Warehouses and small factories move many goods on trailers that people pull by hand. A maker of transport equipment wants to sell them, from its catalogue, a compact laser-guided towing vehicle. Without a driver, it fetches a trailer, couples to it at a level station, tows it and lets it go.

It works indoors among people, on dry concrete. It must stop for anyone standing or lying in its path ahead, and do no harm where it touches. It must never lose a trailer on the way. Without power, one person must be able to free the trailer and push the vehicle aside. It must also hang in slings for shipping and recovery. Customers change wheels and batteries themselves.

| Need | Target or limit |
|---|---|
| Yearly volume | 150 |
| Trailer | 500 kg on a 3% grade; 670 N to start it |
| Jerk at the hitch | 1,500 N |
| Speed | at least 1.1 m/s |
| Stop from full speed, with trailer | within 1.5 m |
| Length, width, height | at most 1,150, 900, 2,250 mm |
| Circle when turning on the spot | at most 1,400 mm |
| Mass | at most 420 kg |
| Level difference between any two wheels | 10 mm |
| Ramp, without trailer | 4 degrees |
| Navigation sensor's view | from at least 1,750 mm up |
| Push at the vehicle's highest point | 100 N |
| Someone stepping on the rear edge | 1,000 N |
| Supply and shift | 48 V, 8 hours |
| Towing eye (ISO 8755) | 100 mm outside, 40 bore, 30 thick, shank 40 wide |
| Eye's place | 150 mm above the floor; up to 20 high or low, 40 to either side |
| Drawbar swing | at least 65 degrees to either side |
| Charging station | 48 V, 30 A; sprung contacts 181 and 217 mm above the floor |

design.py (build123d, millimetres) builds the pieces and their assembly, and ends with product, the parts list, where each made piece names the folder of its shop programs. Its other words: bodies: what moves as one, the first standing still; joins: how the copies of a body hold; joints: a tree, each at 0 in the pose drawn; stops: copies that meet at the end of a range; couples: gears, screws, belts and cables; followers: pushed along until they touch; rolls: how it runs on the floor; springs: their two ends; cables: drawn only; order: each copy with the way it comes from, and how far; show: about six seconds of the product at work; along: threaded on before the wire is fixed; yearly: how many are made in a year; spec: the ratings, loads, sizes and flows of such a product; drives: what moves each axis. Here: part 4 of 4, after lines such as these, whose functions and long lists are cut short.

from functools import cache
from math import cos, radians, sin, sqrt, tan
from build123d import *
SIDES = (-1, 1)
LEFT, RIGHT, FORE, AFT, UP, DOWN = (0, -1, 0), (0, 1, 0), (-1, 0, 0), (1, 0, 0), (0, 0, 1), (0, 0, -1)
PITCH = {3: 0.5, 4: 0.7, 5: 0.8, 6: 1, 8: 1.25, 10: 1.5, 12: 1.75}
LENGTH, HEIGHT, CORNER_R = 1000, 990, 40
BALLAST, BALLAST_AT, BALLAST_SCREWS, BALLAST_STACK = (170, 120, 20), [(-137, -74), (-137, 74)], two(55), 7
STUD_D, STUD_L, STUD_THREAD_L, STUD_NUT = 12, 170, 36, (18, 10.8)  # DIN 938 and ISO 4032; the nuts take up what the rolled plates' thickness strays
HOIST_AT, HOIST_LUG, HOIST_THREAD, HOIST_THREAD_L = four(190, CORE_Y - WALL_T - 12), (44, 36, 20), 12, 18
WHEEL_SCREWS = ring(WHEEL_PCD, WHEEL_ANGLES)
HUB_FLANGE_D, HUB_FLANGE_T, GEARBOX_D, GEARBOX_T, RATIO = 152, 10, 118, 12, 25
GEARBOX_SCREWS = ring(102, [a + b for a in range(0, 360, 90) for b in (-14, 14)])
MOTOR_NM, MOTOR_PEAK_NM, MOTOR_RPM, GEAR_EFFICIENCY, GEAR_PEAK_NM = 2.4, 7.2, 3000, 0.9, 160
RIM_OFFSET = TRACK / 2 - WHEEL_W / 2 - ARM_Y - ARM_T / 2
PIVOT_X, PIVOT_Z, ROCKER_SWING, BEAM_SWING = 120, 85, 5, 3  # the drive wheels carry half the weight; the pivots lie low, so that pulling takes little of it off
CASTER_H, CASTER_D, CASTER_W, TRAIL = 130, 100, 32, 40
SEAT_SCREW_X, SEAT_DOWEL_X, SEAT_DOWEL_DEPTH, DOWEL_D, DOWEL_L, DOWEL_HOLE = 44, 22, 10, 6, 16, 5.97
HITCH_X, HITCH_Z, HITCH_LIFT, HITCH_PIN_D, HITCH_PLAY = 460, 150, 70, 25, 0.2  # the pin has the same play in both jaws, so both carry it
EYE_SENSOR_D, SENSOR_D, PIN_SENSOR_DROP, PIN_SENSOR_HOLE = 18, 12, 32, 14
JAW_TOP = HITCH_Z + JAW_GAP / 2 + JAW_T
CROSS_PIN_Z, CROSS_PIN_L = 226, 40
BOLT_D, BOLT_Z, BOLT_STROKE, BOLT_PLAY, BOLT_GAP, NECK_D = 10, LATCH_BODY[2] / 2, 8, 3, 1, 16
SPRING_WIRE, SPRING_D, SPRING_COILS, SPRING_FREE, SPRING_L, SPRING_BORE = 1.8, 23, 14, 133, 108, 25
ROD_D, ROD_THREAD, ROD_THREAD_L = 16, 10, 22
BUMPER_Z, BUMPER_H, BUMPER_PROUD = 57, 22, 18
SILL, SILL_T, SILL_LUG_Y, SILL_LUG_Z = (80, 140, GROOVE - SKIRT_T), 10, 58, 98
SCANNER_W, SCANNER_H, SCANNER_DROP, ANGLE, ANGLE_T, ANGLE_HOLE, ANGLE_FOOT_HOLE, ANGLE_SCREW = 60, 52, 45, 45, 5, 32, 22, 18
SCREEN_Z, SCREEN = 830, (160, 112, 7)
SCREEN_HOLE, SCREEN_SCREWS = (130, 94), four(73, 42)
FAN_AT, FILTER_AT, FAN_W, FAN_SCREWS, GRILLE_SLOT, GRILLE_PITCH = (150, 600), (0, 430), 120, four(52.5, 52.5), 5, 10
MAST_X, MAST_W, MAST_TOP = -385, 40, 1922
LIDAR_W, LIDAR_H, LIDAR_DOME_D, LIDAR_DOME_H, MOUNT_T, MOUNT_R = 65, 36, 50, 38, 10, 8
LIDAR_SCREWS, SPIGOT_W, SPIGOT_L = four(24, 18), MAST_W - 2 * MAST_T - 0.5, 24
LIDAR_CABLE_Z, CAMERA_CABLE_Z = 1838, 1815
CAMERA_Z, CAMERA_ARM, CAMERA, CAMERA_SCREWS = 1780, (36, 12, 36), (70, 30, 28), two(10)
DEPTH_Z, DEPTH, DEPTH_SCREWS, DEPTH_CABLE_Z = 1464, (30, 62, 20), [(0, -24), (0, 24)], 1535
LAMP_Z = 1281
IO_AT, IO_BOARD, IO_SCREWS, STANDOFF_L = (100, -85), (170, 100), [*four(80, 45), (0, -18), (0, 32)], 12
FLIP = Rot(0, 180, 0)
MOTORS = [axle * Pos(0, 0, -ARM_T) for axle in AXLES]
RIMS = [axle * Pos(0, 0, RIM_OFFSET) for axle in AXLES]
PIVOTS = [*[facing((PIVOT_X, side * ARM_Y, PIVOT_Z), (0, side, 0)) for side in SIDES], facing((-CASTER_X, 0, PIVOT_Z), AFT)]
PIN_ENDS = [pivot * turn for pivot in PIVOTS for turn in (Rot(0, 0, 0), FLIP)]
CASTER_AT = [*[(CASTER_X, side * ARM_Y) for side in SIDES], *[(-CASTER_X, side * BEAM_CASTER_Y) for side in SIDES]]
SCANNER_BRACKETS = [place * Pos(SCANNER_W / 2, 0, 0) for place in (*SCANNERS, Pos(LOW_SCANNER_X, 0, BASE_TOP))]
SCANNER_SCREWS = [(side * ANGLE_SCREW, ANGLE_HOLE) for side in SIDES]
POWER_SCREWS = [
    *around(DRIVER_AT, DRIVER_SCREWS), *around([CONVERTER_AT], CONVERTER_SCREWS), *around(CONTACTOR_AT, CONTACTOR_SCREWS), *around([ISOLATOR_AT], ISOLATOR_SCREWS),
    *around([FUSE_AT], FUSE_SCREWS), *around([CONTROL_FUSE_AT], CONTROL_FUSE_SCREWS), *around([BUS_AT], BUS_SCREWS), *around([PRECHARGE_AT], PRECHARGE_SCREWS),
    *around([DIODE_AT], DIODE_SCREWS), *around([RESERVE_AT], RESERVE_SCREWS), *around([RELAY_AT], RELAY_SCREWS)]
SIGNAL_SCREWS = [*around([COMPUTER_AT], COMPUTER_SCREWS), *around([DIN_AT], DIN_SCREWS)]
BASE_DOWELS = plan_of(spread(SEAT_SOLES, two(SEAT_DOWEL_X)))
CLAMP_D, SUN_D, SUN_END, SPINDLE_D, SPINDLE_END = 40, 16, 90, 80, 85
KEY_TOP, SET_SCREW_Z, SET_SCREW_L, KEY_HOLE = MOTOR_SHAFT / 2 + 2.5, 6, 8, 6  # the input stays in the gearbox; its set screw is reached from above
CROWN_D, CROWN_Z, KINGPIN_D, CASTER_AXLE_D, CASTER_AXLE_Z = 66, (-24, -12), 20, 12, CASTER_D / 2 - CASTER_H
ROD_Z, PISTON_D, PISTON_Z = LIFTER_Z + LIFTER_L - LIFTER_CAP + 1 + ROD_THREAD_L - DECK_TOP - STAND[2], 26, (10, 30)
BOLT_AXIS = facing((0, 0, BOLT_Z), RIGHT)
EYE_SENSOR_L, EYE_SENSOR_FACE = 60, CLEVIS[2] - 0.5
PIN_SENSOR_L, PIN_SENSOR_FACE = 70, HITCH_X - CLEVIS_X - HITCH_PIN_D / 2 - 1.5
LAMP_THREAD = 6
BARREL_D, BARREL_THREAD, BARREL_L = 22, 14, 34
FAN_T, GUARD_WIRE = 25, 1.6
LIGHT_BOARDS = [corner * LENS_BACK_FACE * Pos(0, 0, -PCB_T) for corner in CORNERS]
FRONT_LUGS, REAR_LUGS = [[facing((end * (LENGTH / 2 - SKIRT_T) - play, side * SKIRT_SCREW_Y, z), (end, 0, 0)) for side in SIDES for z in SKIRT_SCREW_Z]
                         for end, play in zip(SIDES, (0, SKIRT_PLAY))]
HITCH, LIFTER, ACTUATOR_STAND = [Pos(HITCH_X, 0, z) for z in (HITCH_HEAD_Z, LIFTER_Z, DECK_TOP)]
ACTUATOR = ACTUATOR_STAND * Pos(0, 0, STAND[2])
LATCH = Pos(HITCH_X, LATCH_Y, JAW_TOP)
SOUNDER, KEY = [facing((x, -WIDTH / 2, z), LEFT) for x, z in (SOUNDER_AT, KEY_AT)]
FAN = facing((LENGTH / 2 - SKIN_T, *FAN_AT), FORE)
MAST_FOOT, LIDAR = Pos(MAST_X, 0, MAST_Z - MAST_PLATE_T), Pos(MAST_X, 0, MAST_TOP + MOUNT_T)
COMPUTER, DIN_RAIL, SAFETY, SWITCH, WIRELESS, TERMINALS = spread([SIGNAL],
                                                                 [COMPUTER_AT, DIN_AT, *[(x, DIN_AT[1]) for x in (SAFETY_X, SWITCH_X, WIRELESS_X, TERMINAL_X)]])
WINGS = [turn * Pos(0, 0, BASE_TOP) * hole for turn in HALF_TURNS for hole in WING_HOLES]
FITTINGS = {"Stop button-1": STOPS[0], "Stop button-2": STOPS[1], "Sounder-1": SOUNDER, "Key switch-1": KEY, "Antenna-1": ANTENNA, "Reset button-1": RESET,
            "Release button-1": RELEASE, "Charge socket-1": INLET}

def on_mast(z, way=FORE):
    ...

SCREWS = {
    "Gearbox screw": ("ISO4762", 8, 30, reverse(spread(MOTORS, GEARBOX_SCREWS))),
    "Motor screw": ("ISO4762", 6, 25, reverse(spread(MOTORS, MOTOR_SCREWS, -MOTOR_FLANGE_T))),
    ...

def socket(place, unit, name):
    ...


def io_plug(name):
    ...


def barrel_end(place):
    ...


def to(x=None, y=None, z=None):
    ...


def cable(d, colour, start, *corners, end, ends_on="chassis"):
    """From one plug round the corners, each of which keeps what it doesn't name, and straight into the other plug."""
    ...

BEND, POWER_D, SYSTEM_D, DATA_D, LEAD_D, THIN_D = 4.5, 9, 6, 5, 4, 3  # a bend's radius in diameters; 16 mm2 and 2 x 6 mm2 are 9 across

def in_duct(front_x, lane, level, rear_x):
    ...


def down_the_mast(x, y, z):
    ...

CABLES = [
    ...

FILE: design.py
    cable(LEAD_D, "grey", io_plug("fan"), *in_duct(-376, 2, 1, 418), to(y=FAN_AT[0]), to(x=450), to(z=490), end=FAN * Pos(0, -FAN_W / 2, 12) * Rot(90, 0, 0)),
    cable(LEAD_D, "grey", barrel_end(SOUNDER), to(y=-270), to(x=-400, z=800), to(z=530), to(y=-154), end=io_plug("sounder")),

    cable(DATA_D, "black", socket(LIDAR, "lidar", "system"), to(x=-324), to(x=-298, z=1895), to(z=1783), to(x=-340), to(z=LIDAR_CABLE_Z), to(x=MAST_X - 8),
          to(y=9, z=1808), *down_the_mast(7, 7, 1760), to(z=682), to(-405, 50), to(y=120), end=socket(SWITCH, "switch", "lidar")),
    cable(THIN_D, "black", on_mast(CAMERA_Z + 10) * Pos(0, 0, CAMERA_ARM[2]) * FLIP, to(x=-432), to(x=-416, z=CAMERA_CABLE_Z), to(x=MAST_X + 2), to(y=-6, z=1795),
          *down_the_mast(-5, -8, 1760), to(z=700), to(y=-120), end=socket(COMPUTER, "computer", "camera")),
    cable(THIN_D, "black", socket(on_mast(DEPTH_Z), "depth camera", "usb"), to(z=DEPTH_CABLE_Z), to(x=MAST_X - 6), to(z=1515), *down_the_mast(-6, 7, 1480),
          to(z=686), to(-400, -30), to(y=-160),
          end=socket(COMPUTER, "computer", "depth")),
    cable(THIN_D, "grey", on_mast(LAMP_Z) * Pos(0, 0, -LAMP_THREAD) * FLIP, to(x=MAST_X), to(z=1255), *down_the_mast(5, -6, 1220), to(z=660),
          to(-400, -45, 600), to(z=530), to(y=-70), end=io_plug("lamp")),
]


# The product

def each(name, first, last=None):
    """Copies first to last of a piece, or its first so many."""
    return [f"{name}-{k}" for k in (range(first, last + 1) if last else range(1, first + 1))]


def one(k, *names):
    return [f"{name}-{k}" for name in names]


def share(name, k, parts):
    """The k-th of so many equal shares of the screws of one job."""
    count = len(SCREWS[name][3]) // parts
    return each(name, (k - 1) * count + 1, k * count)


def put(names, way=None, travel=1200):
    step = {"put": [names] if isinstance(names, str) else list(names)}
    return step | {"from": [round(v, 6) for v in way], "travel": travel} if way else step


def axis_of(place):
    return tuple(round(v, 6) for v in Plane(place).z_dir)


def drive(name, which=None, travel=None):
    """Steps that drive the screws of one job, each along its own axis."""
    _, _, length, places = SCREWS[name]
    ways = {}
    for copy in which or each(name, len(places)):
        ways.setdefault(axis_of(places[int(copy.rpartition("-")[2]) - 1]), []).append(copy)
    return [put(names, way, travel or length + 20) for way, names in ways.items()]


def group(name, *steps):
    return {"group": name, "steps": list(steps)}


def made(material, finish, *names):
    return {name: {"folder": name.lower().replace(" ", "_"), "material": material, "finish": finish} for name in names}


def bought(name, finish, grams, material="steel", **more):
    return {"bought": name, "finish": finish, "material": material, "grams": grams, **more}


def thread(d, start, end, male=False, pitch=None):
    return {"male": male, "d": d, "pitch": pitch or PITCH[d], "from": list(start), "to": list(end)}


def tapped(d, spots, z0, z1):
    return [thread(d, (x, y, z0), (x, y, z1)) for x, y in spots]


BLUE, BLACK, GREY = "#3a3c7c paint", "black paint", "dark grey paint"
MOTOR = "servo motor 48 V 750 W 3000 rpm, 80 mm flange, with 24 V 3 Nm spring brake and 17-bit encoder with a SIL 2 sine-cosine output"
GEARBOX = "wheel hub planetary gearbox 25:1, 160 Nm peak, with output bearings and lip seal"
CASTER = "swivel castor 100 x 32, polyurethane wheel, sealed ball races, 200 kg"
LINEAR = "linear actuator 24 V 40 W, 300 N, 70 mm stroke, self-locking screw, with signals from both end switches and a hexagon hand drive"
SOLENOID = "locking solenoid 24 V 12 W, locked by its spring, bolt 10 with 8 mm stroke for 1500 N across, two bolt-out contacts and a pull knob"
LIDAR_UNIT = "3D lidar 360 degrees, PoE 24 V 7 W"
BARREL = [thread(BARREL_D, (0, 0, 0), (0, 0, -BARREL_THREAD), True, 1.5)]

PIECES = {
    **made("mild steel S235", BLACK, "Base plate", "Cross wall", "Spine", "Hitch post", "Deck lug", "Skirt lug", "Rear lug", "Swing stop", "Ballast plate",
           "Clevis plate", "Lower jaw", "Upper jaw", "Hitch cheek", "Mast tube", "Mast foot"),
    **made("mild steel S235", "#1c2150 paint", "Side wall", "Front wall", "Rear wall"),
    **made("mild steel S235", GREY, "Deck", "Caster plate", "Frame foot", "Panel lug", "Frame bush", "Frame sleeve", "Mast plate"),
    **made("structural steel S355", GREY, "Rocker arm", "Caster beam", "Frame post", "Side rail", "Cross rail"),
    **made("mild steel S235", "zinc steel", "Cable guide", "Battery retainer", "Actuator stand"),
    **made("free-cutting steel 11SMnPb30", "zinc steel", "Lifting sleeve"),
    **made("spring steel", "steel", "Hitch spring"),
    **made("steel DC01", GREY, "Wheel guard", "Inspection cover", "Battery tray"),
    **made("steel DC01", BLUE, "Left skirt", "Right skirt", "Skirt ledge", "Side panel", "Front cover", "Rear cover", "Hood top", "Hood wall", "Hood tail",
           "Hood rib"),
    **made("steel C45", "blackened steel", "Bearing seat"),
    **made("aluminium 6061-T6", "aluminium", "Wheel rim"),
    **made("alloy steel 42CrMo4", "blackened steel", "Pivot pin", "Hitch pin"),
    **made("phosphor bronze", "bronze", "Hitch bush"),
    **made("rubber NR", "black rubber", "Wheel tread"),
    **made("rubber EPDM", "black rubber", "Mast collar"),
    **made("aluminium 5052-H32", "aluminium", "Bumper rail", "Power plate", "Signal plate"),
    **made("aluminium 6061-T6", "black anodised aluminium", "Lidar mount", "Camera arm", "Scanner bracket"),
    **made("PC", "#35f58c plastic", "Light lens"),
    **made("PA12", "#d8d4c8 plastic", "Camera pod"),
    **made("acetal (POM)", "black plastic", "Charging block"),
    **made("copper", "nickel", "Contact bar"),
    **made("FR4", "green", "Light board", "IO board"),
    **made("mild steel S235", BLACK, "Lifting lug", "Bumper sill"),
    **{name: {"bought": f"{standard} M{d}x{length}"} for name, (standard, d, length, _) in SCREWS.items()},
    "Panel screw": {"bought": "{} M{}x{}".format(*SCREWS["Panel screw"]), "finish": "stainless steel"},
    "Seat dowel": {"bought": f"ISO2338 {DOWEL_D}x{DOWEL_L}"},
    "Mast dowel": {"bought": f"ISO2338 {DOWEL_D}x{DOWEL_L}"},
    "Cross pin": {"bought": f"ISO2338 {DOWEL_D}x{CROSS_PIN_L}"},
    "Set screw": {"bought": f"ISO4026 M5x{SET_SCREW_L}"},
    "Rod nut": {"bought": f"ISO4035 M{ROD_THREAD}"},
    "Ballast nut": {"bought": f"ISO4032 M{STUD_D}"},
    "Ballast stud": bought(f"stud DIN 938 M{STUD_D} x {STUD_L}, 8.8, with thread lock", "zinc steel", 160,
                           threads=[thread(STUD_D, (0, 0, 0), (0, 0, -STUD_D), True), thread(STUD_D, (0, 0, STUD_L - STUD_THREAD_L), (0, 0, STUD_L), True)]),
    "Inner ring": {"bought": "BEARING 6205"},
    "Outer ring": {"bought": "BEARING 6205"},
    "Sensor nut": {"bought": "ISO4035 M12x1"},
    "Plate clinch nut": {"bought": "CLINCH M4"},
    "Hood clinch nut": {"bought": "CLINCH M6"},
    "Standoff": {"bought": f"STANDOFF M3x{STANDOFF_L}"},
    **{f"{job} washer": {"bought": "ISO7089 M6"} for job in ("Block", "Plate", "Hood")},
    "Skirt shim": bought("slotted shim for M6, 24 x 20, chosen from 1 to 8 thick", "stainless steel", 12),
    "Drawbar sensor nut": bought("sensor nut M18 x 1", "nickel", 8, "brass", threads=[thread(EYE_SENSOR_D, (0, 0, 0), (0, 0, 4), pitch=1)]),
    "Edge plug": bought("M8 cable coupling, 2 poles, wired in place, in a self-adhesive cradle", "black plastic", 15, "plastic"),
    "Cable lug": bought("crimp lug 16 mm2, M6, angled 90 degrees", "tin", 8, "copper"),
    "Battery pad": bought("self-adhesive EPDM foam strip 16 x 5", "black rubber", 2, "foam"),
    "Block sleeve": bought("knurled compression limiter for M6, 9 x 30", "brass", 7, "brass"),
    "Panel nut": bought("panel nut M22 x 1.5", "nickel", 8, "brass", threads=[thread(BARREL_D, (0, 0, 0), (0, 0, 5), pitch=1.5)]),
    "Wall grommet": bought("open grommet, 30 hole, 6 panel", "black rubber", 4, "rubber"),
    "Guide grommet": bought("open grommet, 30 hole, 3 panel", "black rubber", 3, "rubber"),
    "Deck grommet": bought("open grommet, 50 hole, 6 panel", "black rubber", 6, "rubber"),
    "Plate grommet": bought("open grommet, 50 hole, 3 panel", "black rubber", 5, "rubber"),
    "Mast grommet": bought("split grommet, 20 hole, 4 panel, for leads of 3 to 6", "black rubber", 3, "rubber"),
    "Foot grommet": bought("open grommet, 30 hole, 8 panel", "black rubber", 4, "rubber"),
    "Edge grommet": bought("open grommet, 8 hole, 2 panel", "black rubber", 1, "rubber"),
    "Buffer": bought("polyurethane buffer 30 x 30, 90 Shore A, with M8 stud", "#d9a21e rubber", 30, "rubber", threads=[thread(8, (0, 0, 0), (0, 0, -10), True)]),
    "Nose buffer": bought("flat polyurethane buffer 40 x 15, 90 Shore A, with M8 stud", "#d9a21e rubber", 40, "rubber", threads=[thread(8, (0, 0, 0), (0, 0, -10), True)]),
    "Lifting eye": bought("swivel eye bolt M12 x 18, 750 kg in any direction", "red paint", 190, threads=[thread(HOIST_THREAD, (0, 0, 0), (0, 0, -HOIST_THREAD_L), True)]),
    "Floor strap": bought("antistatic floor strap 25 x 3 with eyelet", "black rubber", 12, "rubber"),
    "Safety edge": bought("pressure-sensitive safety edge 22 x 18, trips at 2 mm with 9 mm of overtravel, made to length with two corners, self-adhesive, 8k2 end resistor", "black rubber", 520, "rubber"),
    "Motor stator": bought(MOTOR, "black paint", 1900, "aluminium"),
    "Motor brake": bought(MOTOR, "dark grey paint", 700),
    "Motor encoder": bought(MOTOR, "black plastic", 150, "plastic"),
    "Motor rotor": bought(MOTOR, "steel", 850),
    "Gearbox housing": bought(GEARBOX, "blackened steel", 3000, threads=tapped(8, GEARBOX_SCREWS, 0, GEARBOX_T)),
    "Gearbox input": bought(GEARBOX, "steel", 350, threads=[thread(5, (0, CLAMP_D / 2, SET_SCREW_Z), (0, KEY_TOP, SET_SCREW_Z))]),
    "Gearbox hub": bought(GEARBOX, "blackened steel", 3200, threads=tapped(8, WHEEL_SCREWS, RIM_OFFSET, RIM_OFFSET - HUB_FLANGE_T)),
    "Caster top": bought(CASTER, "zinc steel", 550),
    "Caster fork": bought(CASTER, "zinc steel", 550),
    "Caster wheel": bought(CASTER, "black plastic", 500, "plastic"),
    "Actuator case": bought(LINEAR, "aluminium", 750, "aluminium"),
    "Actuator rod": bought(LINEAR, "steel", 180, threads=[thread(ROD_THREAD, (0, 0, ROD_Z), (0, 0, ROD_Z - ROD_THREAD_L), True)]),
    "Latch case": bought(SOLENOID, "zinc steel", 200),
    "Latch bolt": bought(SOLENOID, "stainless steel", 60),
    "Drawbar sensor": bought("inductive sensor M18 x 1, flush in steel, 24 V, 8 mm", "nickel", 60, "brass",
                             threads=[thread(EYE_SENSOR_D, (0, 0, 0), (0, 0, -EYE_SENSOR_L), True, 1)]),
    "Pin sensor": bought("inductive safety sensor M12 x 1, flush in steel, 24 V, 4 mm, two OSSD outputs", "nickel", 30, "brass",
                         threads=[thread(SENSOR_D, (0, 0, 0), (0, 0, -PIN_SENSOR_L), True, 1)]),
    "Scanner": bought("safety laser scanner 270 degrees, 24 V 4 W, switched fields, two OSSD outputs", "black plastic", 250, "plastic",
                      threads=[thread(4, (SCANNER_W / 2, y, z), (SCANNER_W / 2 - 8, y, z)) for y, z in SCANNER_SCREWS]),
    "Lidar base": bought(LIDAR_UNIT, "aluminium", 215, "aluminium", threads=tapped(3, LIDAR_SCREWS, 0, 8)),
    "Lidar dome": bought(LIDAR_UNIT, "black plastic", 50, "plastic"),
    "Camera": bought("stereo camera, USB 5 V 2 W", "black plastic", 70, "plastic"),
    "Depth camera": bought("depth camera, USB 5 V 2.5 W", "dark grey plastic", 55, "plastic"),
    "Mast lamp": bought("indicator lamp M12 x 1, amber, 24 V 0.5 W", "#8a6034 plastic", 10, "plastic",
                        threads=[thread(SENSOR_D, (0, 0, 0), (0, 0, -LAMP_THREAD), True, 1)]),
    "Stop guard": bought("guard collar for a 22 mm stop button", "black plastic", 15, "plastic"),
    "Stop button": bought("emergency stop button 22 mm, twist release, two NC contacts, 24 V 3 A", "#4a1410 plastic", 60, "plastic", threads=BARREL),
    "Sounder": bought("panel sounder 22 mm, 24 V 2 W", "black plastic", 55, "plastic", threads=BARREL),
    "Key switch": bought("key switch 22 mm, 24 V 3 A", "#3c4258 paint", 55, "brass", threads=BARREL),
    "Reset button": bought("push button 22 mm, 24 V 3 A", "blue plastic", 35, "plastic", threads=BARREL),
    "Release button": bought("push button 22 mm, two contacts, 24 V 3 A", "yellow plastic", 40, "plastic", threads=BARREL),
    "Charge socket": bought("panel socket 22 mm, two poles, 58 V 30 A, with cap and two pilot contacts that the plug opens", "black plastic", 40, "plastic", threads=BARREL),
    "Antenna": bought("low-profile Wi-Fi antenna 2.4 and 5 GHz", "grey plastic", 45, "plastic", threads=BARREL),
    "Touch screen": bought("touch screen 5 inch, 24 V 6 W, with M4 inserts", "black plastic", 400, "plastic", threads=tapped(4, SCREEN_SCREWS, 0, SCREEN[2] - 1)),
    "Fan": bought("fan 120 x 25, 24 V 3 W, with M4 inserts", "black plastic", 160, "plastic", threads=tapped(4, FAN_SCREWS, 0, FAN_T)),
    "Fan guard": bought("wire finger guard 120", "chrome", 25),
    "Filter": bought("fan filter 120 with mat and M4 inserts", "black plastic", 50, "plastic", threads=tapped(4, FAN_SCREWS, 0, 12)),
    "Battery": bought("LiFePO4 battery pack 48 V 60 Ah, 120 A peak, with BMS protection, thermistor and CAN", "black paint", 32000),
    "Servo driver": bought("servo driver 48 V, 25 A rated, 70 A peak, 24 V logic supply, CANopen, SS1 and STO, brake chopper and resistor, brake output with its own supply and a release input",
                           "dark grey paint", 750, "aluminium"),
    "Contactor": bought("DC contactor 48 V 150 A, 24 V 2 W coil with suppressor and mirror contact", "black plastic", 420, "plastic"),
    "Converter": bought("DC-DC converter 48 V to 24 V, 240 W, with remote on/off", "aluminium", 600, "aluminium"),
    "Isolator": bought("battery isolator switch 48 V 150 A with extended, sunk knob", "red plastic", 450, "plastic"),
    "Fuse holder": bought("fuse holder with 100 A 58 V fuse", "black plastic", 120, "plastic"),
    "Control fuse": bought("blade fuse holder with 10 A 58 V fuse", "black plastic", 25, "plastic"),
    "Bus block": bought("two-pole distribution block 160 A with two 40 A 58 V fuses", "grey plastic", 380, "plastic"),
    "Precharge unit": bought("precharge module 48 V, 47 ohm 50 W with timer relay", "brass", 70, "aluminium"),
    "Charge diode": bought("ideal diode module 58 V 50 A with 40 A fuse", "aluminium", 180, "aluminium"),
    "Brake reserve": bought("DC buffer module 24 V 3 A with 0.8 Ah NiMH pack, protection, thermistor and hold-to-run input", "grey plastic", 450, "plastic"),
    "Brake relay": bought("safety relay 24 V 1 W, 10 ms, two force-guided 6 A contacts in series, feedback contact and release input", "yellow plastic", 90, "plastic"),
    "Navigation computer": bought("fanless industrial computer 24 V 35 W, CAN, Ethernet, USB", "aluminium", 1500, "aluminium"),
    "DIN rail": bought("top-hat rail 35 x 7.5, 330 long", "zinc steel", 110),
    "Safety controller": bought("safety controller 24 V 8 W, 20 ms, with speed, ramp and standstill monitor for two encoders, safe 2 A outputs and a 4 A relay output, rail clip",
                                "yellow plastic", 550, "plastic"),
    "Ethernet switch": bought("Ethernet switch with PoE, 24 V 4 W, rail clip", "dark grey plastic", 250, "plastic"),
    "Wireless client": bought("Wi-Fi client, PoE 24 V 5 W, rail clip", "grey plastic", 300, "plastic"),
    "Terminal strip": bought("fused terminal strip 24 V 10 A, rail clip", "grey plastic", 120, "plastic"),
    "Wiring duct": bought("slotted wiring duct 40 x 60, 500 long", "grey plastic", 170, "plastic"),
}

ROCKERS, CASTER_NAMES = ("left", "right"), ("left rear", "right rear", "left front", "right front")


def pivot_copies(k):
    return [f"Pivot pin-{k}", *each("Inner ring", 2 * k - 1, 2 * k)]


def caster_copies(k):
    return [*one(k, "Caster plate", "Caster top"), *share("Caster screw", k, 4)]


BODIES = {"chassis": ["Base plate-1"], "front beam": ["Caster beam-1", *pivot_copies(3), *caster_copies(3), *caster_copies(4)],
          "lifter": one(1, "Actuator rod", "Rod nut", "Lifting sleeve", "Hitch spring"), "hitch pin": one(1, "Hitch pin", "Cross pin"), "latch": ["Latch bolt-1"]}
JOINTS = [{"name": "front beam", "type": "hinge", "on": "chassis", "moves": "front beam", "at": PIVOTS[2].position, "axis": AFT,
           "range": [-BEAM_SWING, BEAM_SWING], "holds_by": "load"},
          {"name": "latch", "type": "slide", "on": "chassis", "moves": "latch", "at": (LATCH * BOLT_AXIS).position, "axis": RIGHT, "range": [0, BOLT_STROKE]},
          {"name": "hitch", "type": "slide", "on": "chassis", "moves": "lifter", "at": ACTUATOR.position, "axis": UP, "range": [0, HITCH_LIFT], "after": {"latch": BOLT_STROKE}},
          {"name": "pin", "type": "slide", "on": "chassis", "moves": "hitch pin", "at": (HITCH_X, 0, JAW_TOP), "axis": UP, "range": [0, HITCH_LIFT],
           "after": {"latch": BOLT_STROKE}}]
STOP_PAIRS = [{"joint": "front beam", "at": -side * BEAM_SWING, "between": ["Caster beam-1", f"Buffer-{k}"]} for k, side in zip((3, 4), SIDES)]
DRIVES = [{"joint": "hitch", "by": one(1, "Actuator case", "Actuator rod"), "rated": 300, "peak": 300, "speed": 25, "brake": True},
          {"joint": "latch", "by": one(1, "Latch case", "Latch bolt"), "rated": 10, "peak": 10, "speed": 100}]
COUPLES = []
for k, side in enumerate(ROCKERS, 1):
    rocker, wheel, rotor = f"{side} rocker", f"{side} wheel", f"{side} rotor"
    BODIES[rocker] = [*one(k, "Rocker arm", "Motor stator", "Motor brake", "Motor encoder", "Gearbox housing"), *pivot_copies(k), *caster_copies(k),
                      *share("Gearbox screw", k, 2), *share("Motor screw", k, 2)]
    BODIES[wheel] = [*one(k, "Gearbox hub", "Wheel rim", "Wheel tread"), *share("Wheel screw", k, 2)]
    BODIES[rotor] = one(k, "Motor rotor", "Gearbox input", "Set screw")
    JOINTS += [{"name": rocker, "type": "hinge", "on": "chassis", "moves": rocker, "at": PIVOTS[k - 1].position, "axis": RIGHT,
                "range": [-ROCKER_SWING, ROCKER_SWING], "holds_by": "load"},
               {"name": wheel, "type": "hinge", "on": rocker, "moves": wheel, "at": RIMS[k - 1].position, "axis": LEFT},
               {"name": rotor, "type": "hinge", "on": rocker, "moves": rotor, "at": MOTORS[k - 1].position, "axis": LEFT}]
    STOP_PAIRS += [{"joint": rocker, "at": way * ROCKER_SWING, "between": one(k, "Rocker arm", buffer)} for buffer, way in zip(("Nose buffer", "Buffer"), SIDES)]
    COUPLES.append({"follows": rotor, "drive": wheel, "ratio": -RATIO, "between": one(k, "Gearbox input", "Gearbox hub"), "unit": True})
    DRIVES.append({"joint": wheel, "by": one(k, "Motor stator", "Motor rotor"), "rated": round(MOTOR_NM * RATIO * GEAR_EFFICIENCY),
                   "peak": min(GEAR_PEAK_NM, MOTOR_PEAK_NM * RATIO * GEAR_EFFICIENCY),
                   "speed": 6 * MOTOR_RPM / RATIO, "brake": True})
for k, (name, carrier, (x, y)) in enumerate(zip(CASTER_NAMES, ("left rocker", "right rocker", "front beam", "front beam"), CASTER_AT), 1):
    BODIES |= {f"{name} fork": one(k, "Caster fork"), f"{name} caster": one(k, "Caster wheel")}
    JOINTS += [{"name": f"{name} swivel", "type": "hinge", "on": carrier, "moves": f"{name} fork", "at": (x, y, CASTER_H + CROWN_Z[1]), "axis": UP},
               {"name": f"{name} caster", "type": "hinge", "on": f"{name} fork", "moves": f"{name} caster", "at": (x + TRAIL, y, CASTER_D / 2), "axis": LEFT}]


def joined(kind, names, *others):
    """Joins each copy to the other that stands in its turn, or all of them to the one that is given."""
    return [[name, others[k * len(others) // len(names)], kind] for k, name in enumerate(names)]


WALLS = [*each("Side wall", 2), *one(1, "Front wall", "Rear wall")]
POWER_NUTS, SIGNAL_NUTS = each("Plate clinch nut", len(POWER_SCREWS)), each("Plate clinch nut", len(POWER_SCREWS) + 1, len(POWER_SCREWS) + len(SIGNAL_SCREWS))
RAIL_UNITS = one(1, "Terminal strip", "Wireless client", "Ethernet switch", "Safety controller")
JOINS = [
    # MIG fillets; TIG on the hood and the skirts
    *joined("weld", WALLS + one(1, "Cross wall", "Spine", "Hitch post"), "Base plate-1"),
    *[[side, other, "weld"] for side in WALLS[:2] for other in (*WALLS[2:], "Cross wall-1")],
    *joined("weld", one(1, "Cross wall", "Hitch post"), "Spine-1"),
    *joined("weld", each("Deck lug", 4), *WALLS[:2]), *joined("weld", each("Deck lug", 5, 8), *WALLS[2:] * 2),
    *joined("weld", each("Skirt lug", 4), "Front wall-1"), *joined("weld", each("Skirt lug", 5, 8), *WALLS[:2]),
    *joined("weld", [*each("Skirt lug", 9, 10), "Bumper sill-1"], "Front wall-1"), ["Bumper sill-1", "Base plate-1", "weld"], *joined("weld", each("Lifting lug", 4), *WALLS[:2]),
    *joined("weld", each("Rear lug", 4) + each("Swing stop", 2), "Rear wall-1"),
    *joined("weld", each("Caster plate", 4), *each("Rocker arm", 2), "Caster beam-1", "Caster beam-1"),
    *joined("weld", one(1, "Lower jaw", "Upper jaw") + each("Hitch cheek", 2), "Clevis plate-1"),
    *joined("weld", each("Frame foot", 4), *each("Frame post", 4)), *joined("weld", each("Frame post", 4), *each("Side rail", 2)),
    *[[cross, side, "weld"] for cross in each("Cross rail", 4) for side in each("Side rail", 2)],
    *joined("weld", each("Panel lug", 8), *each("Frame post", 4)), *joined("weld", each("Cross rail", 2), "Mast plate-1"),
    *[[f"Frame bush-{k}", f"Frame post-{post}", "weld"] for k, post in enumerate((2, 4, 2, 4, 3, 1, 3, 1), 1)],
    *joined("weld", each("Frame sleeve", 4), *each("Side rail", 2)),
    *joined("weld", each("Skirt ledge", 2), "Left skirt-1", "Right skirt-1"),
    *joined("weld", one(1, "Hood wall", "Hood tail") + each("Hood rib", 2), "Hood top-1"), ["Hood tail-1", "Hood wall-1", "weld"],
    ["Mast tube-1", "Mast foot-1", "weld"],
    *joined("press", each("Pivot pin", 3), *each("Rocker arm", 2), "Caster beam-1"),
    *joined("press", each("Inner ring", 6), *each("Pivot pin", 3)),
    *joined("press", each("Seat dowel", len(BASE_DOWELS)), "Base plate-1"), *joined("press", each("Mast dowel", 2), "Mast plate-1"),
    *joined("press", POWER_NUTS, "Power plate-1"), *joined("press", SIGNAL_NUTS + each("Standoff", len(IO_SCREWS)), "Signal plate-1"),
    *joined("press", each("Hood clinch nut", 4), "Hood wall-1"), ["Hitch bush-1", "Upper jaw-1", "press"], ["Cross pin-1", "Hitch pin-1", "press"],
    *joined("press", each("Block sleeve", 8), "Charging block-1"),
    *joined("overmould", each("Wheel tread", 2), *each("Wheel rim", 2)),
    *joined("clamp", RAIL_UNITS, "DIN rail-1"),
    *joined("glue", each("Safety edge", 2), *each("Bumper rail", 2)), ["Mast collar-1", "Hood top-1", "glue"],
    *joined("glue", each("Battery pad", 2), *each("Battery retainer", 2)), *joined("glue", each("Edge plug", 2), "Left skirt-1", "Right skirt-1"),
    *joined("snap", each("Wall grommet", 4), "Rear wall-1", "Front wall-1"), *joined("snap", each("Guide grommet", 2), *each("Cable guide", 2)),
    *joined("snap", each("Deck grommet", 6), "Deck-1", "Deck-1", "Cross wall-1"), *joined("snap", each("Plate grommet", 2), "Power plate-1"),
    *joined("snap", each("Mast grommet", 3), "Mast tube-1"), ["Foot grommet-1", "Mast plate-1", "snap"],
    *joined("snap", each("Edge grommet", 2), "Left skirt-1", "Right skirt-1"),
]


def pivot_steps(k):
    """The pin is pressed through its arm; a bearing is pressed onto each end, and a seat slides over it."""
    ends = [(n, axis_of(PIN_ENDS[n - 1])) for n in (2 * k - 1, 2 * k)]
    steps = [put(f"Pivot pin-{k}", ends[0][1], 80)]
    for n, way in ends:
        steps += [put(one(n, "Inner ring", "Outer ring"), way, 60), put(f"Bearing seat-{n}", way, 60)]
    return steps


def caster_steps(k):
    return [put(one(k, "Caster top", "Caster fork", "Caster wheel"), DOWN, 200), *drive("Caster screw", share("Caster screw", k, 4))]


def rocker_group(k):
    out, inward = (0, SIDES[k - 1], 0), (0, -SIDES[k - 1], 0)
    return [group(f"wheel {k}", put(f"Wheel rim-{k}"), put(f"Wheel tread-{k}", out, 100)),
            group(f"rocker {k}", put(f"Rocker arm-{k}"), put(f"Caster plate-{k}", DOWN, 100), *pivot_steps(k), *caster_steps(k),
                  put(one(k, "Gearbox housing", "Gearbox input", "Gearbox hub"), out, 150), *drive("Gearbox screw", share("Gearbox screw", k, 2), 100),
                  put(one(k, "Motor stator", "Motor brake", "Motor encoder", "Motor rotor"), inward, 200), *drive("Motor screw", share("Motor screw", k, 2), 220),
                  put(f"Set screw-{k}", UP, 100),
                  put(f"@wheel {k}", out, 150), *drive("Wheel screw", share("Wheel screw", k, 2)))]

def skirt_group(k, skirt):
    out, lights, steps = (0, SIDES[k - 1], 0), [], []
    for n in (2 * k - 1, 2 * k):
        back = axis_of(LIGHT_BOARDS[n - 1] * FLIP)
        lights.append(group(f"light {n}", put(f"Light lens-{n}"), put(f"Light board-{n}", back, 40), *drive("Light board screw", share("Light board screw", n, 4))))
        steps += [put(f"@light {n}", back, 150), *drive("Lens screw", share("Lens screw", n, 4))]
    return [*lights, group(f"skirt {k}", put(skirt), put(f"Skirt ledge-{k}", UP, 50), put(f"Edge grommet-{k}", FORE, 30), put(f"Bumper rail-{k}", out, 450),
                           *drive("Rail screw", share("Rail screw", k, 2)),
                           put(f"Safety edge-{k}", out, 450), put(f"Edge plug-{k}", (0, -out[1], 0), 450), *steps)]


def panel_fitting(name, nut, place):
    return [put(name, axis_of(place), 80), put(f"Panel nut-{nut}", axis_of(place * FLIP), 60)]


ORDER = [
    *rocker_group(1), *rocker_group(2),
    group("beam", put("Caster beam-1"), put(each("Caster plate", 3, 4), DOWN, 100), *pivot_steps(3), *caster_steps(3), *caster_steps(4)),
    group("clevis", put("Clevis plate-1"), put(each("Hitch cheek", 2), AFT, 100), put(one(1, "Lower jaw", "Upper jaw"), AFT, 100), put("Hitch bush-1", UP, 60),
          put(one(1, "Drawbar sensor", "Pin sensor"), FORE, 100), put(one(1, "Drawbar sensor nut", "Sensor nut"), FORE, 80)),
    group("charger", put("Charging block-1"), put(each("Block sleeve", 4), AFT, 60), put(each("Block sleeve", 5, 8), FORE, 60),
          put(each("Contact bar", 2), FORE, 40), put(each("Block washer", 2) + each("Cable lug", 2), AFT, 40), *drive("Bar screw")),
    *skirt_group(1, "Left skirt-1"), *skirt_group(2, "Right skirt-1"),
    group("frame", put("Side rail-1"), put(each("Cross rail", 4), RIGHT, 100), put("Side rail-2", RIGHT, 100), put(each("Frame post", 4), DOWN, 100),
          put(each("Frame foot", 4), DOWN, 100),
          put(each("Panel lug", 4), LEFT, 100), put(each("Panel lug", 5, 8), RIGHT, 100), put(each("Frame bush", 4), AFT, 60),
          put(each("Frame bush", 5, 8), FORE, 60),
          put([*each("Frame sleeve", 4), "Mast plate-1"], UP, 100), put([*each("Mast dowel", 2), "Foot grommet-1"], UP, 50)),
    group("power plate", put("Power plate-1"), put(POWER_NUTS, FORE, 20), put(each("Plate grommet", 2), AFT, 30),
          put([*each("Servo driver", 2), *each("Contactor", 2), *one(1, "Converter", "Isolator", "Fuse holder", "Control fuse", "Bus block", "Precharge unit",
                                                                          "Charge diode", "Brake reserve", "Brake relay")], AFT, 100), *drive("Power unit screw")),
    group("signal plate", put("Signal plate-1"), put(SIGNAL_NUTS + each("Standoff", len(IO_SCREWS)), AFT, 30),
          put(one(1, "Navigation computer", "DIN rail", "IO board"), FORE, 100),
          *drive("Computer screw"), *drive("DIN rail screw"), *drive("Board screw"), *[put(unit, RIGHT, 500) for unit in RAIL_UNITS]),
    *[group(f"scanner {k}", put(f"Scanner-{k}"), put(f"Scanner bracket-{k}", Plane(bracket).x_dir, 60),
            *drive("Scanner screw", share("Scanner screw", k, 3))) for k, bracket in enumerate(SCANNER_BRACKETS, 1)],
    group("hitch drive", put(one(1, "Actuator case", "Actuator rod")), put("Actuator stand-1", DOWN, 150), *drive("Actuator screw", travel=170),
          put("Rod nut-1", DOWN, 100), put("Lifting sleeve-1", DOWN, 100), put("Hitch spring-1", DOWN, 160), put("Hitch pin-1", DOWN, 60), put("Cross pin-1", LEFT, 60)),
    *[group(f"retainer {k}", put(f"Battery retainer-{k}"), put(f"Battery pad-{k}", (0, way, 0), 50)) for k, way in ((1, -1), (2, 1))],
    group("hood top", put("Hood top-1"), put(each("Hood rib", 2), DOWN, 300)),
    group("mast", put("Mast foot-1"), put("Mast tube-1", UP, 100)),
    group("hood", put("Hood wall-1"), put(each("Hood clinch nut", 4), UP, 300), put("Hood tail-1", AFT, 100), put("@hood top", UP, 300),
          put("Touch screen-1", FORE, 100), {"put": each("Screen screw", 4), "path": [[120, 0, 0], [0, 0, -200]]},
          put("Stop guard-1", LEFT, 50), put("Stop guard-2", RIGHT, 50),
          *[step for nut, (name, place) in enumerate(FITTINGS.items(), 1) for step in panel_fitting(name, nut, place)]),
    group("lidar", put("Lidar mount-1"), put(one(1, "Lidar base", "Lidar dome"), UP, 50), *drive("Lidar screw")),
    group("rear cover", put("Rear cover-1"), put("Fan-1", FORE, 300), *drive("Fan screw", share("Fan screw", 1, 2)),
          put("Fan guard-1", FORE, 300), *drive("Fan guard screw", travel=300)),
    group("front cover", put("Front cover-1"), put("Filter-1", AFT, 300), *drive("Fan screw", share("Fan screw", 2, 2))),

    put("Base plate-1"), put("Spine-1", UP), put(one(1, "Cross wall", "Hitch post"), UP), put(WALLS[:2], UP), put(WALLS[2:], UP), put(each("Deck lug", 8), UP),
    put(each("Lifting lug", 4), UP), put([*each("Skirt lug", 4), *each("Skirt lug", 9, 10), "Bumper sill-1"], FORE),
    put(each("Rear lug", 4) + each("Swing stop", 2), AFT), put(each("Skirt lug", 5, 8), UP),
    *[put(f"Wall grommet-{k}", axis_of(wing), 60) for k, wing in enumerate(WINGS, 1)], put(each("Deck grommet", 5, 6), FORE, 40),
    put(each("Seat dowel", len(BASE_DOWELS)) + each("Buffer", 4) + each("Nose buffer", 2), UP),
    {"put": ["@rocker 1", "@rocker 2"], "path": [[0, 0, 160], [-30, 0, 0], [0, 0, 600]]}, put("@beam", UP), *drive("Seat screw"),
    put([*each("Wheel guard", 2), *each("Cable guide", 2), "Floor strap-1"], UP), *drive("Guard screw"), *drive("Guide screw"), put(each("Guide grommet", 2), FORE, 30),
    put(each("Ballast stud", 4), UP), *[put(each("Ballast plate", 2 * k + 1, 2 * k + 2), UP) for k in range(BALLAST_STACK)], put(each("Ballast nut", 4), UP),
    {"put": ["@scanner 3"], "path": [[0, 0, SILL_T + 2], [-300, 0, 0]]}, *drive("Scanner bracket screw", share("Scanner bracket screw", 3, 3)),
    put("Inspection cover-1", LEFT), put("Inspection cover-2", RIGHT), *drive("Hatch screw"),
    put("@clevis", AFT), *drive("Clevis screw"), put(one(1, "Latch case", "Latch bolt"), AFT), *drive("Latch screw"),
    put("@charger", FORE), put(each("Block washer", 3, 6), FORE, 60), *drive("Block screw", travel=80),
    put("Deck-1", UP), *drive("Deck screw"), put(each("Deck grommet", 4) + each("Lifting eye", 4), UP),
    put("@skirt 1", LEFT), put("@skirt 2", RIGHT), *drive("Skirt screw", travel=100),
    *[{"put": [f"Skirt shim-{k}"], "path": [[0, 0, HITCH_Z - lug.position.Z], [100, 0, 0]]} for k, lug in enumerate(REAR_LUGS, 1)], *drive("Shim screw"),
    put(one(1, "Wiring duct", "Battery tray"), UP), *drive("Duct screw"), put("@retainer 1", UP), *drive("Tray screw", share("Tray screw", 2, 2)),
    put("@hitch drive", UP) | {"aside": {"Latch bolt-1": [0, BOLT_STROKE, 0]}}, *drive("Stand screw"), put("@frame", UP), *drive("Frame screw"),
    {"put": ["@power plate"], "path": [[15, 0, 0], [0, -900, 0]]}, put("@signal plate", FORE), put(each("Plate washer", 4), AFT, 200), put(each("Plate washer", 5, 8), FORE, 200),
    *drive("Plate screw", travel=200),
    *[{"put": [f"@scanner {k}"], "path": [[0, 0, 80], [end * 300, 0, 0]]} for k, end in zip((1, 2), SIDES)],
    *drive("Scanner bracket screw", each("Scanner bracket screw", 4), 100),
    put("@mast", UP), *drive("Mast screw"), put("@hood", UP, 1300), put(each("Hood washer", 4), DOWN, 60), *drive("Hood screw"), put("Mast collar-1", UP),
    put(each("Mast grommet", 2), FORE, 40), put("Mast grommet-3", AFT, 40), put("@lidar", UP), *drive("Mount screw"),
    put(one(1, "Camera arm", "Depth camera", "Mast lamp"), FORE), put("Camera-1", FORE), *drive("Camera screw"), *drive("Depth camera screw"),
    put("Camera pod-1", FORE), *drive("Pod screw"),
    put("Battery-1", LEFT), put("@retainer 2", LEFT), *drive("Tray screw", share("Tray screw", 1, 2)),
    put("@front cover", FORE), put("@rear cover", AFT), put("Side panel-1", LEFT), put("Side panel-2", RIGHT), *drive("Panel screw"),
]

TOW_PEAK_N = 1500  # it tows 500 kg on a 3% grade with up to 670 N, for which the 1740 N on the drive wheels need a grip of 0.47; the peak is a jerk

product = {
    "name": "Laser-guided towing AGV with lifting hitch pin",
    "yearly": 150,
    "pieces": PIECES,
    "bodies": BODIES,
    "joins": JOINS,
    "joints": JOINTS,
    "stops": STOP_PAIRS,
    "couples": COUPLES,
    "drives": DRIVES,
    "followers": [{"joint": "pin", "between": one(1, "Cross pin", "Lifting sleeve"), "toward": -1}],
    "springs": [{"copy": "Hitch spring-1", "from": ["hitch pin", HITCH.position], "to": ["lifter", HITCH.position + (0, 0, SPRING_L)]}],
    "rolls": {"along": FORE, "wheels": [*[[f"{side} wheel", f"Wheel tread-{k}"] for k, side in enumerate(ROCKERS, 1)],
                                        *[[f"{name} caster", f"Caster wheel-{k}"] for k, name in enumerate(CASTER_NAMES, 1)]]},
    "cables": CABLES,
    "order": ORDER,
    "show": [{"move": {"latch": BOLT_STROKE}, "seconds": 0.2}, {"move": {"hitch": HITCH_LIFT}, "seconds": 1}, {"move": {"roll": -120}, "seconds": 1.5, "steady": True},
             {"move": {"hitch": 0}, "seconds": 1}, {"move": {"latch": 0}, "seconds": 0.2}, {"light": True, "seconds": 0.3}, {"move": {"roll": 900}, "seconds": 2.2}],
    "spec": {"size": [LENGTH + 2 * BUMPER_PROUD, None, MAST_TOP + MOUNT_T + LIDAR_H + LIDAR_DOME_H],
             "grams": 350000,
             "volts": 48, "run_hours": 8,
             "loads": [{"on": "Hitch pin-1", "newtons": TOW_PEAK_N, "way": AFT, "at": [HITCH_X, 0, HITCH_Z]}]},
}
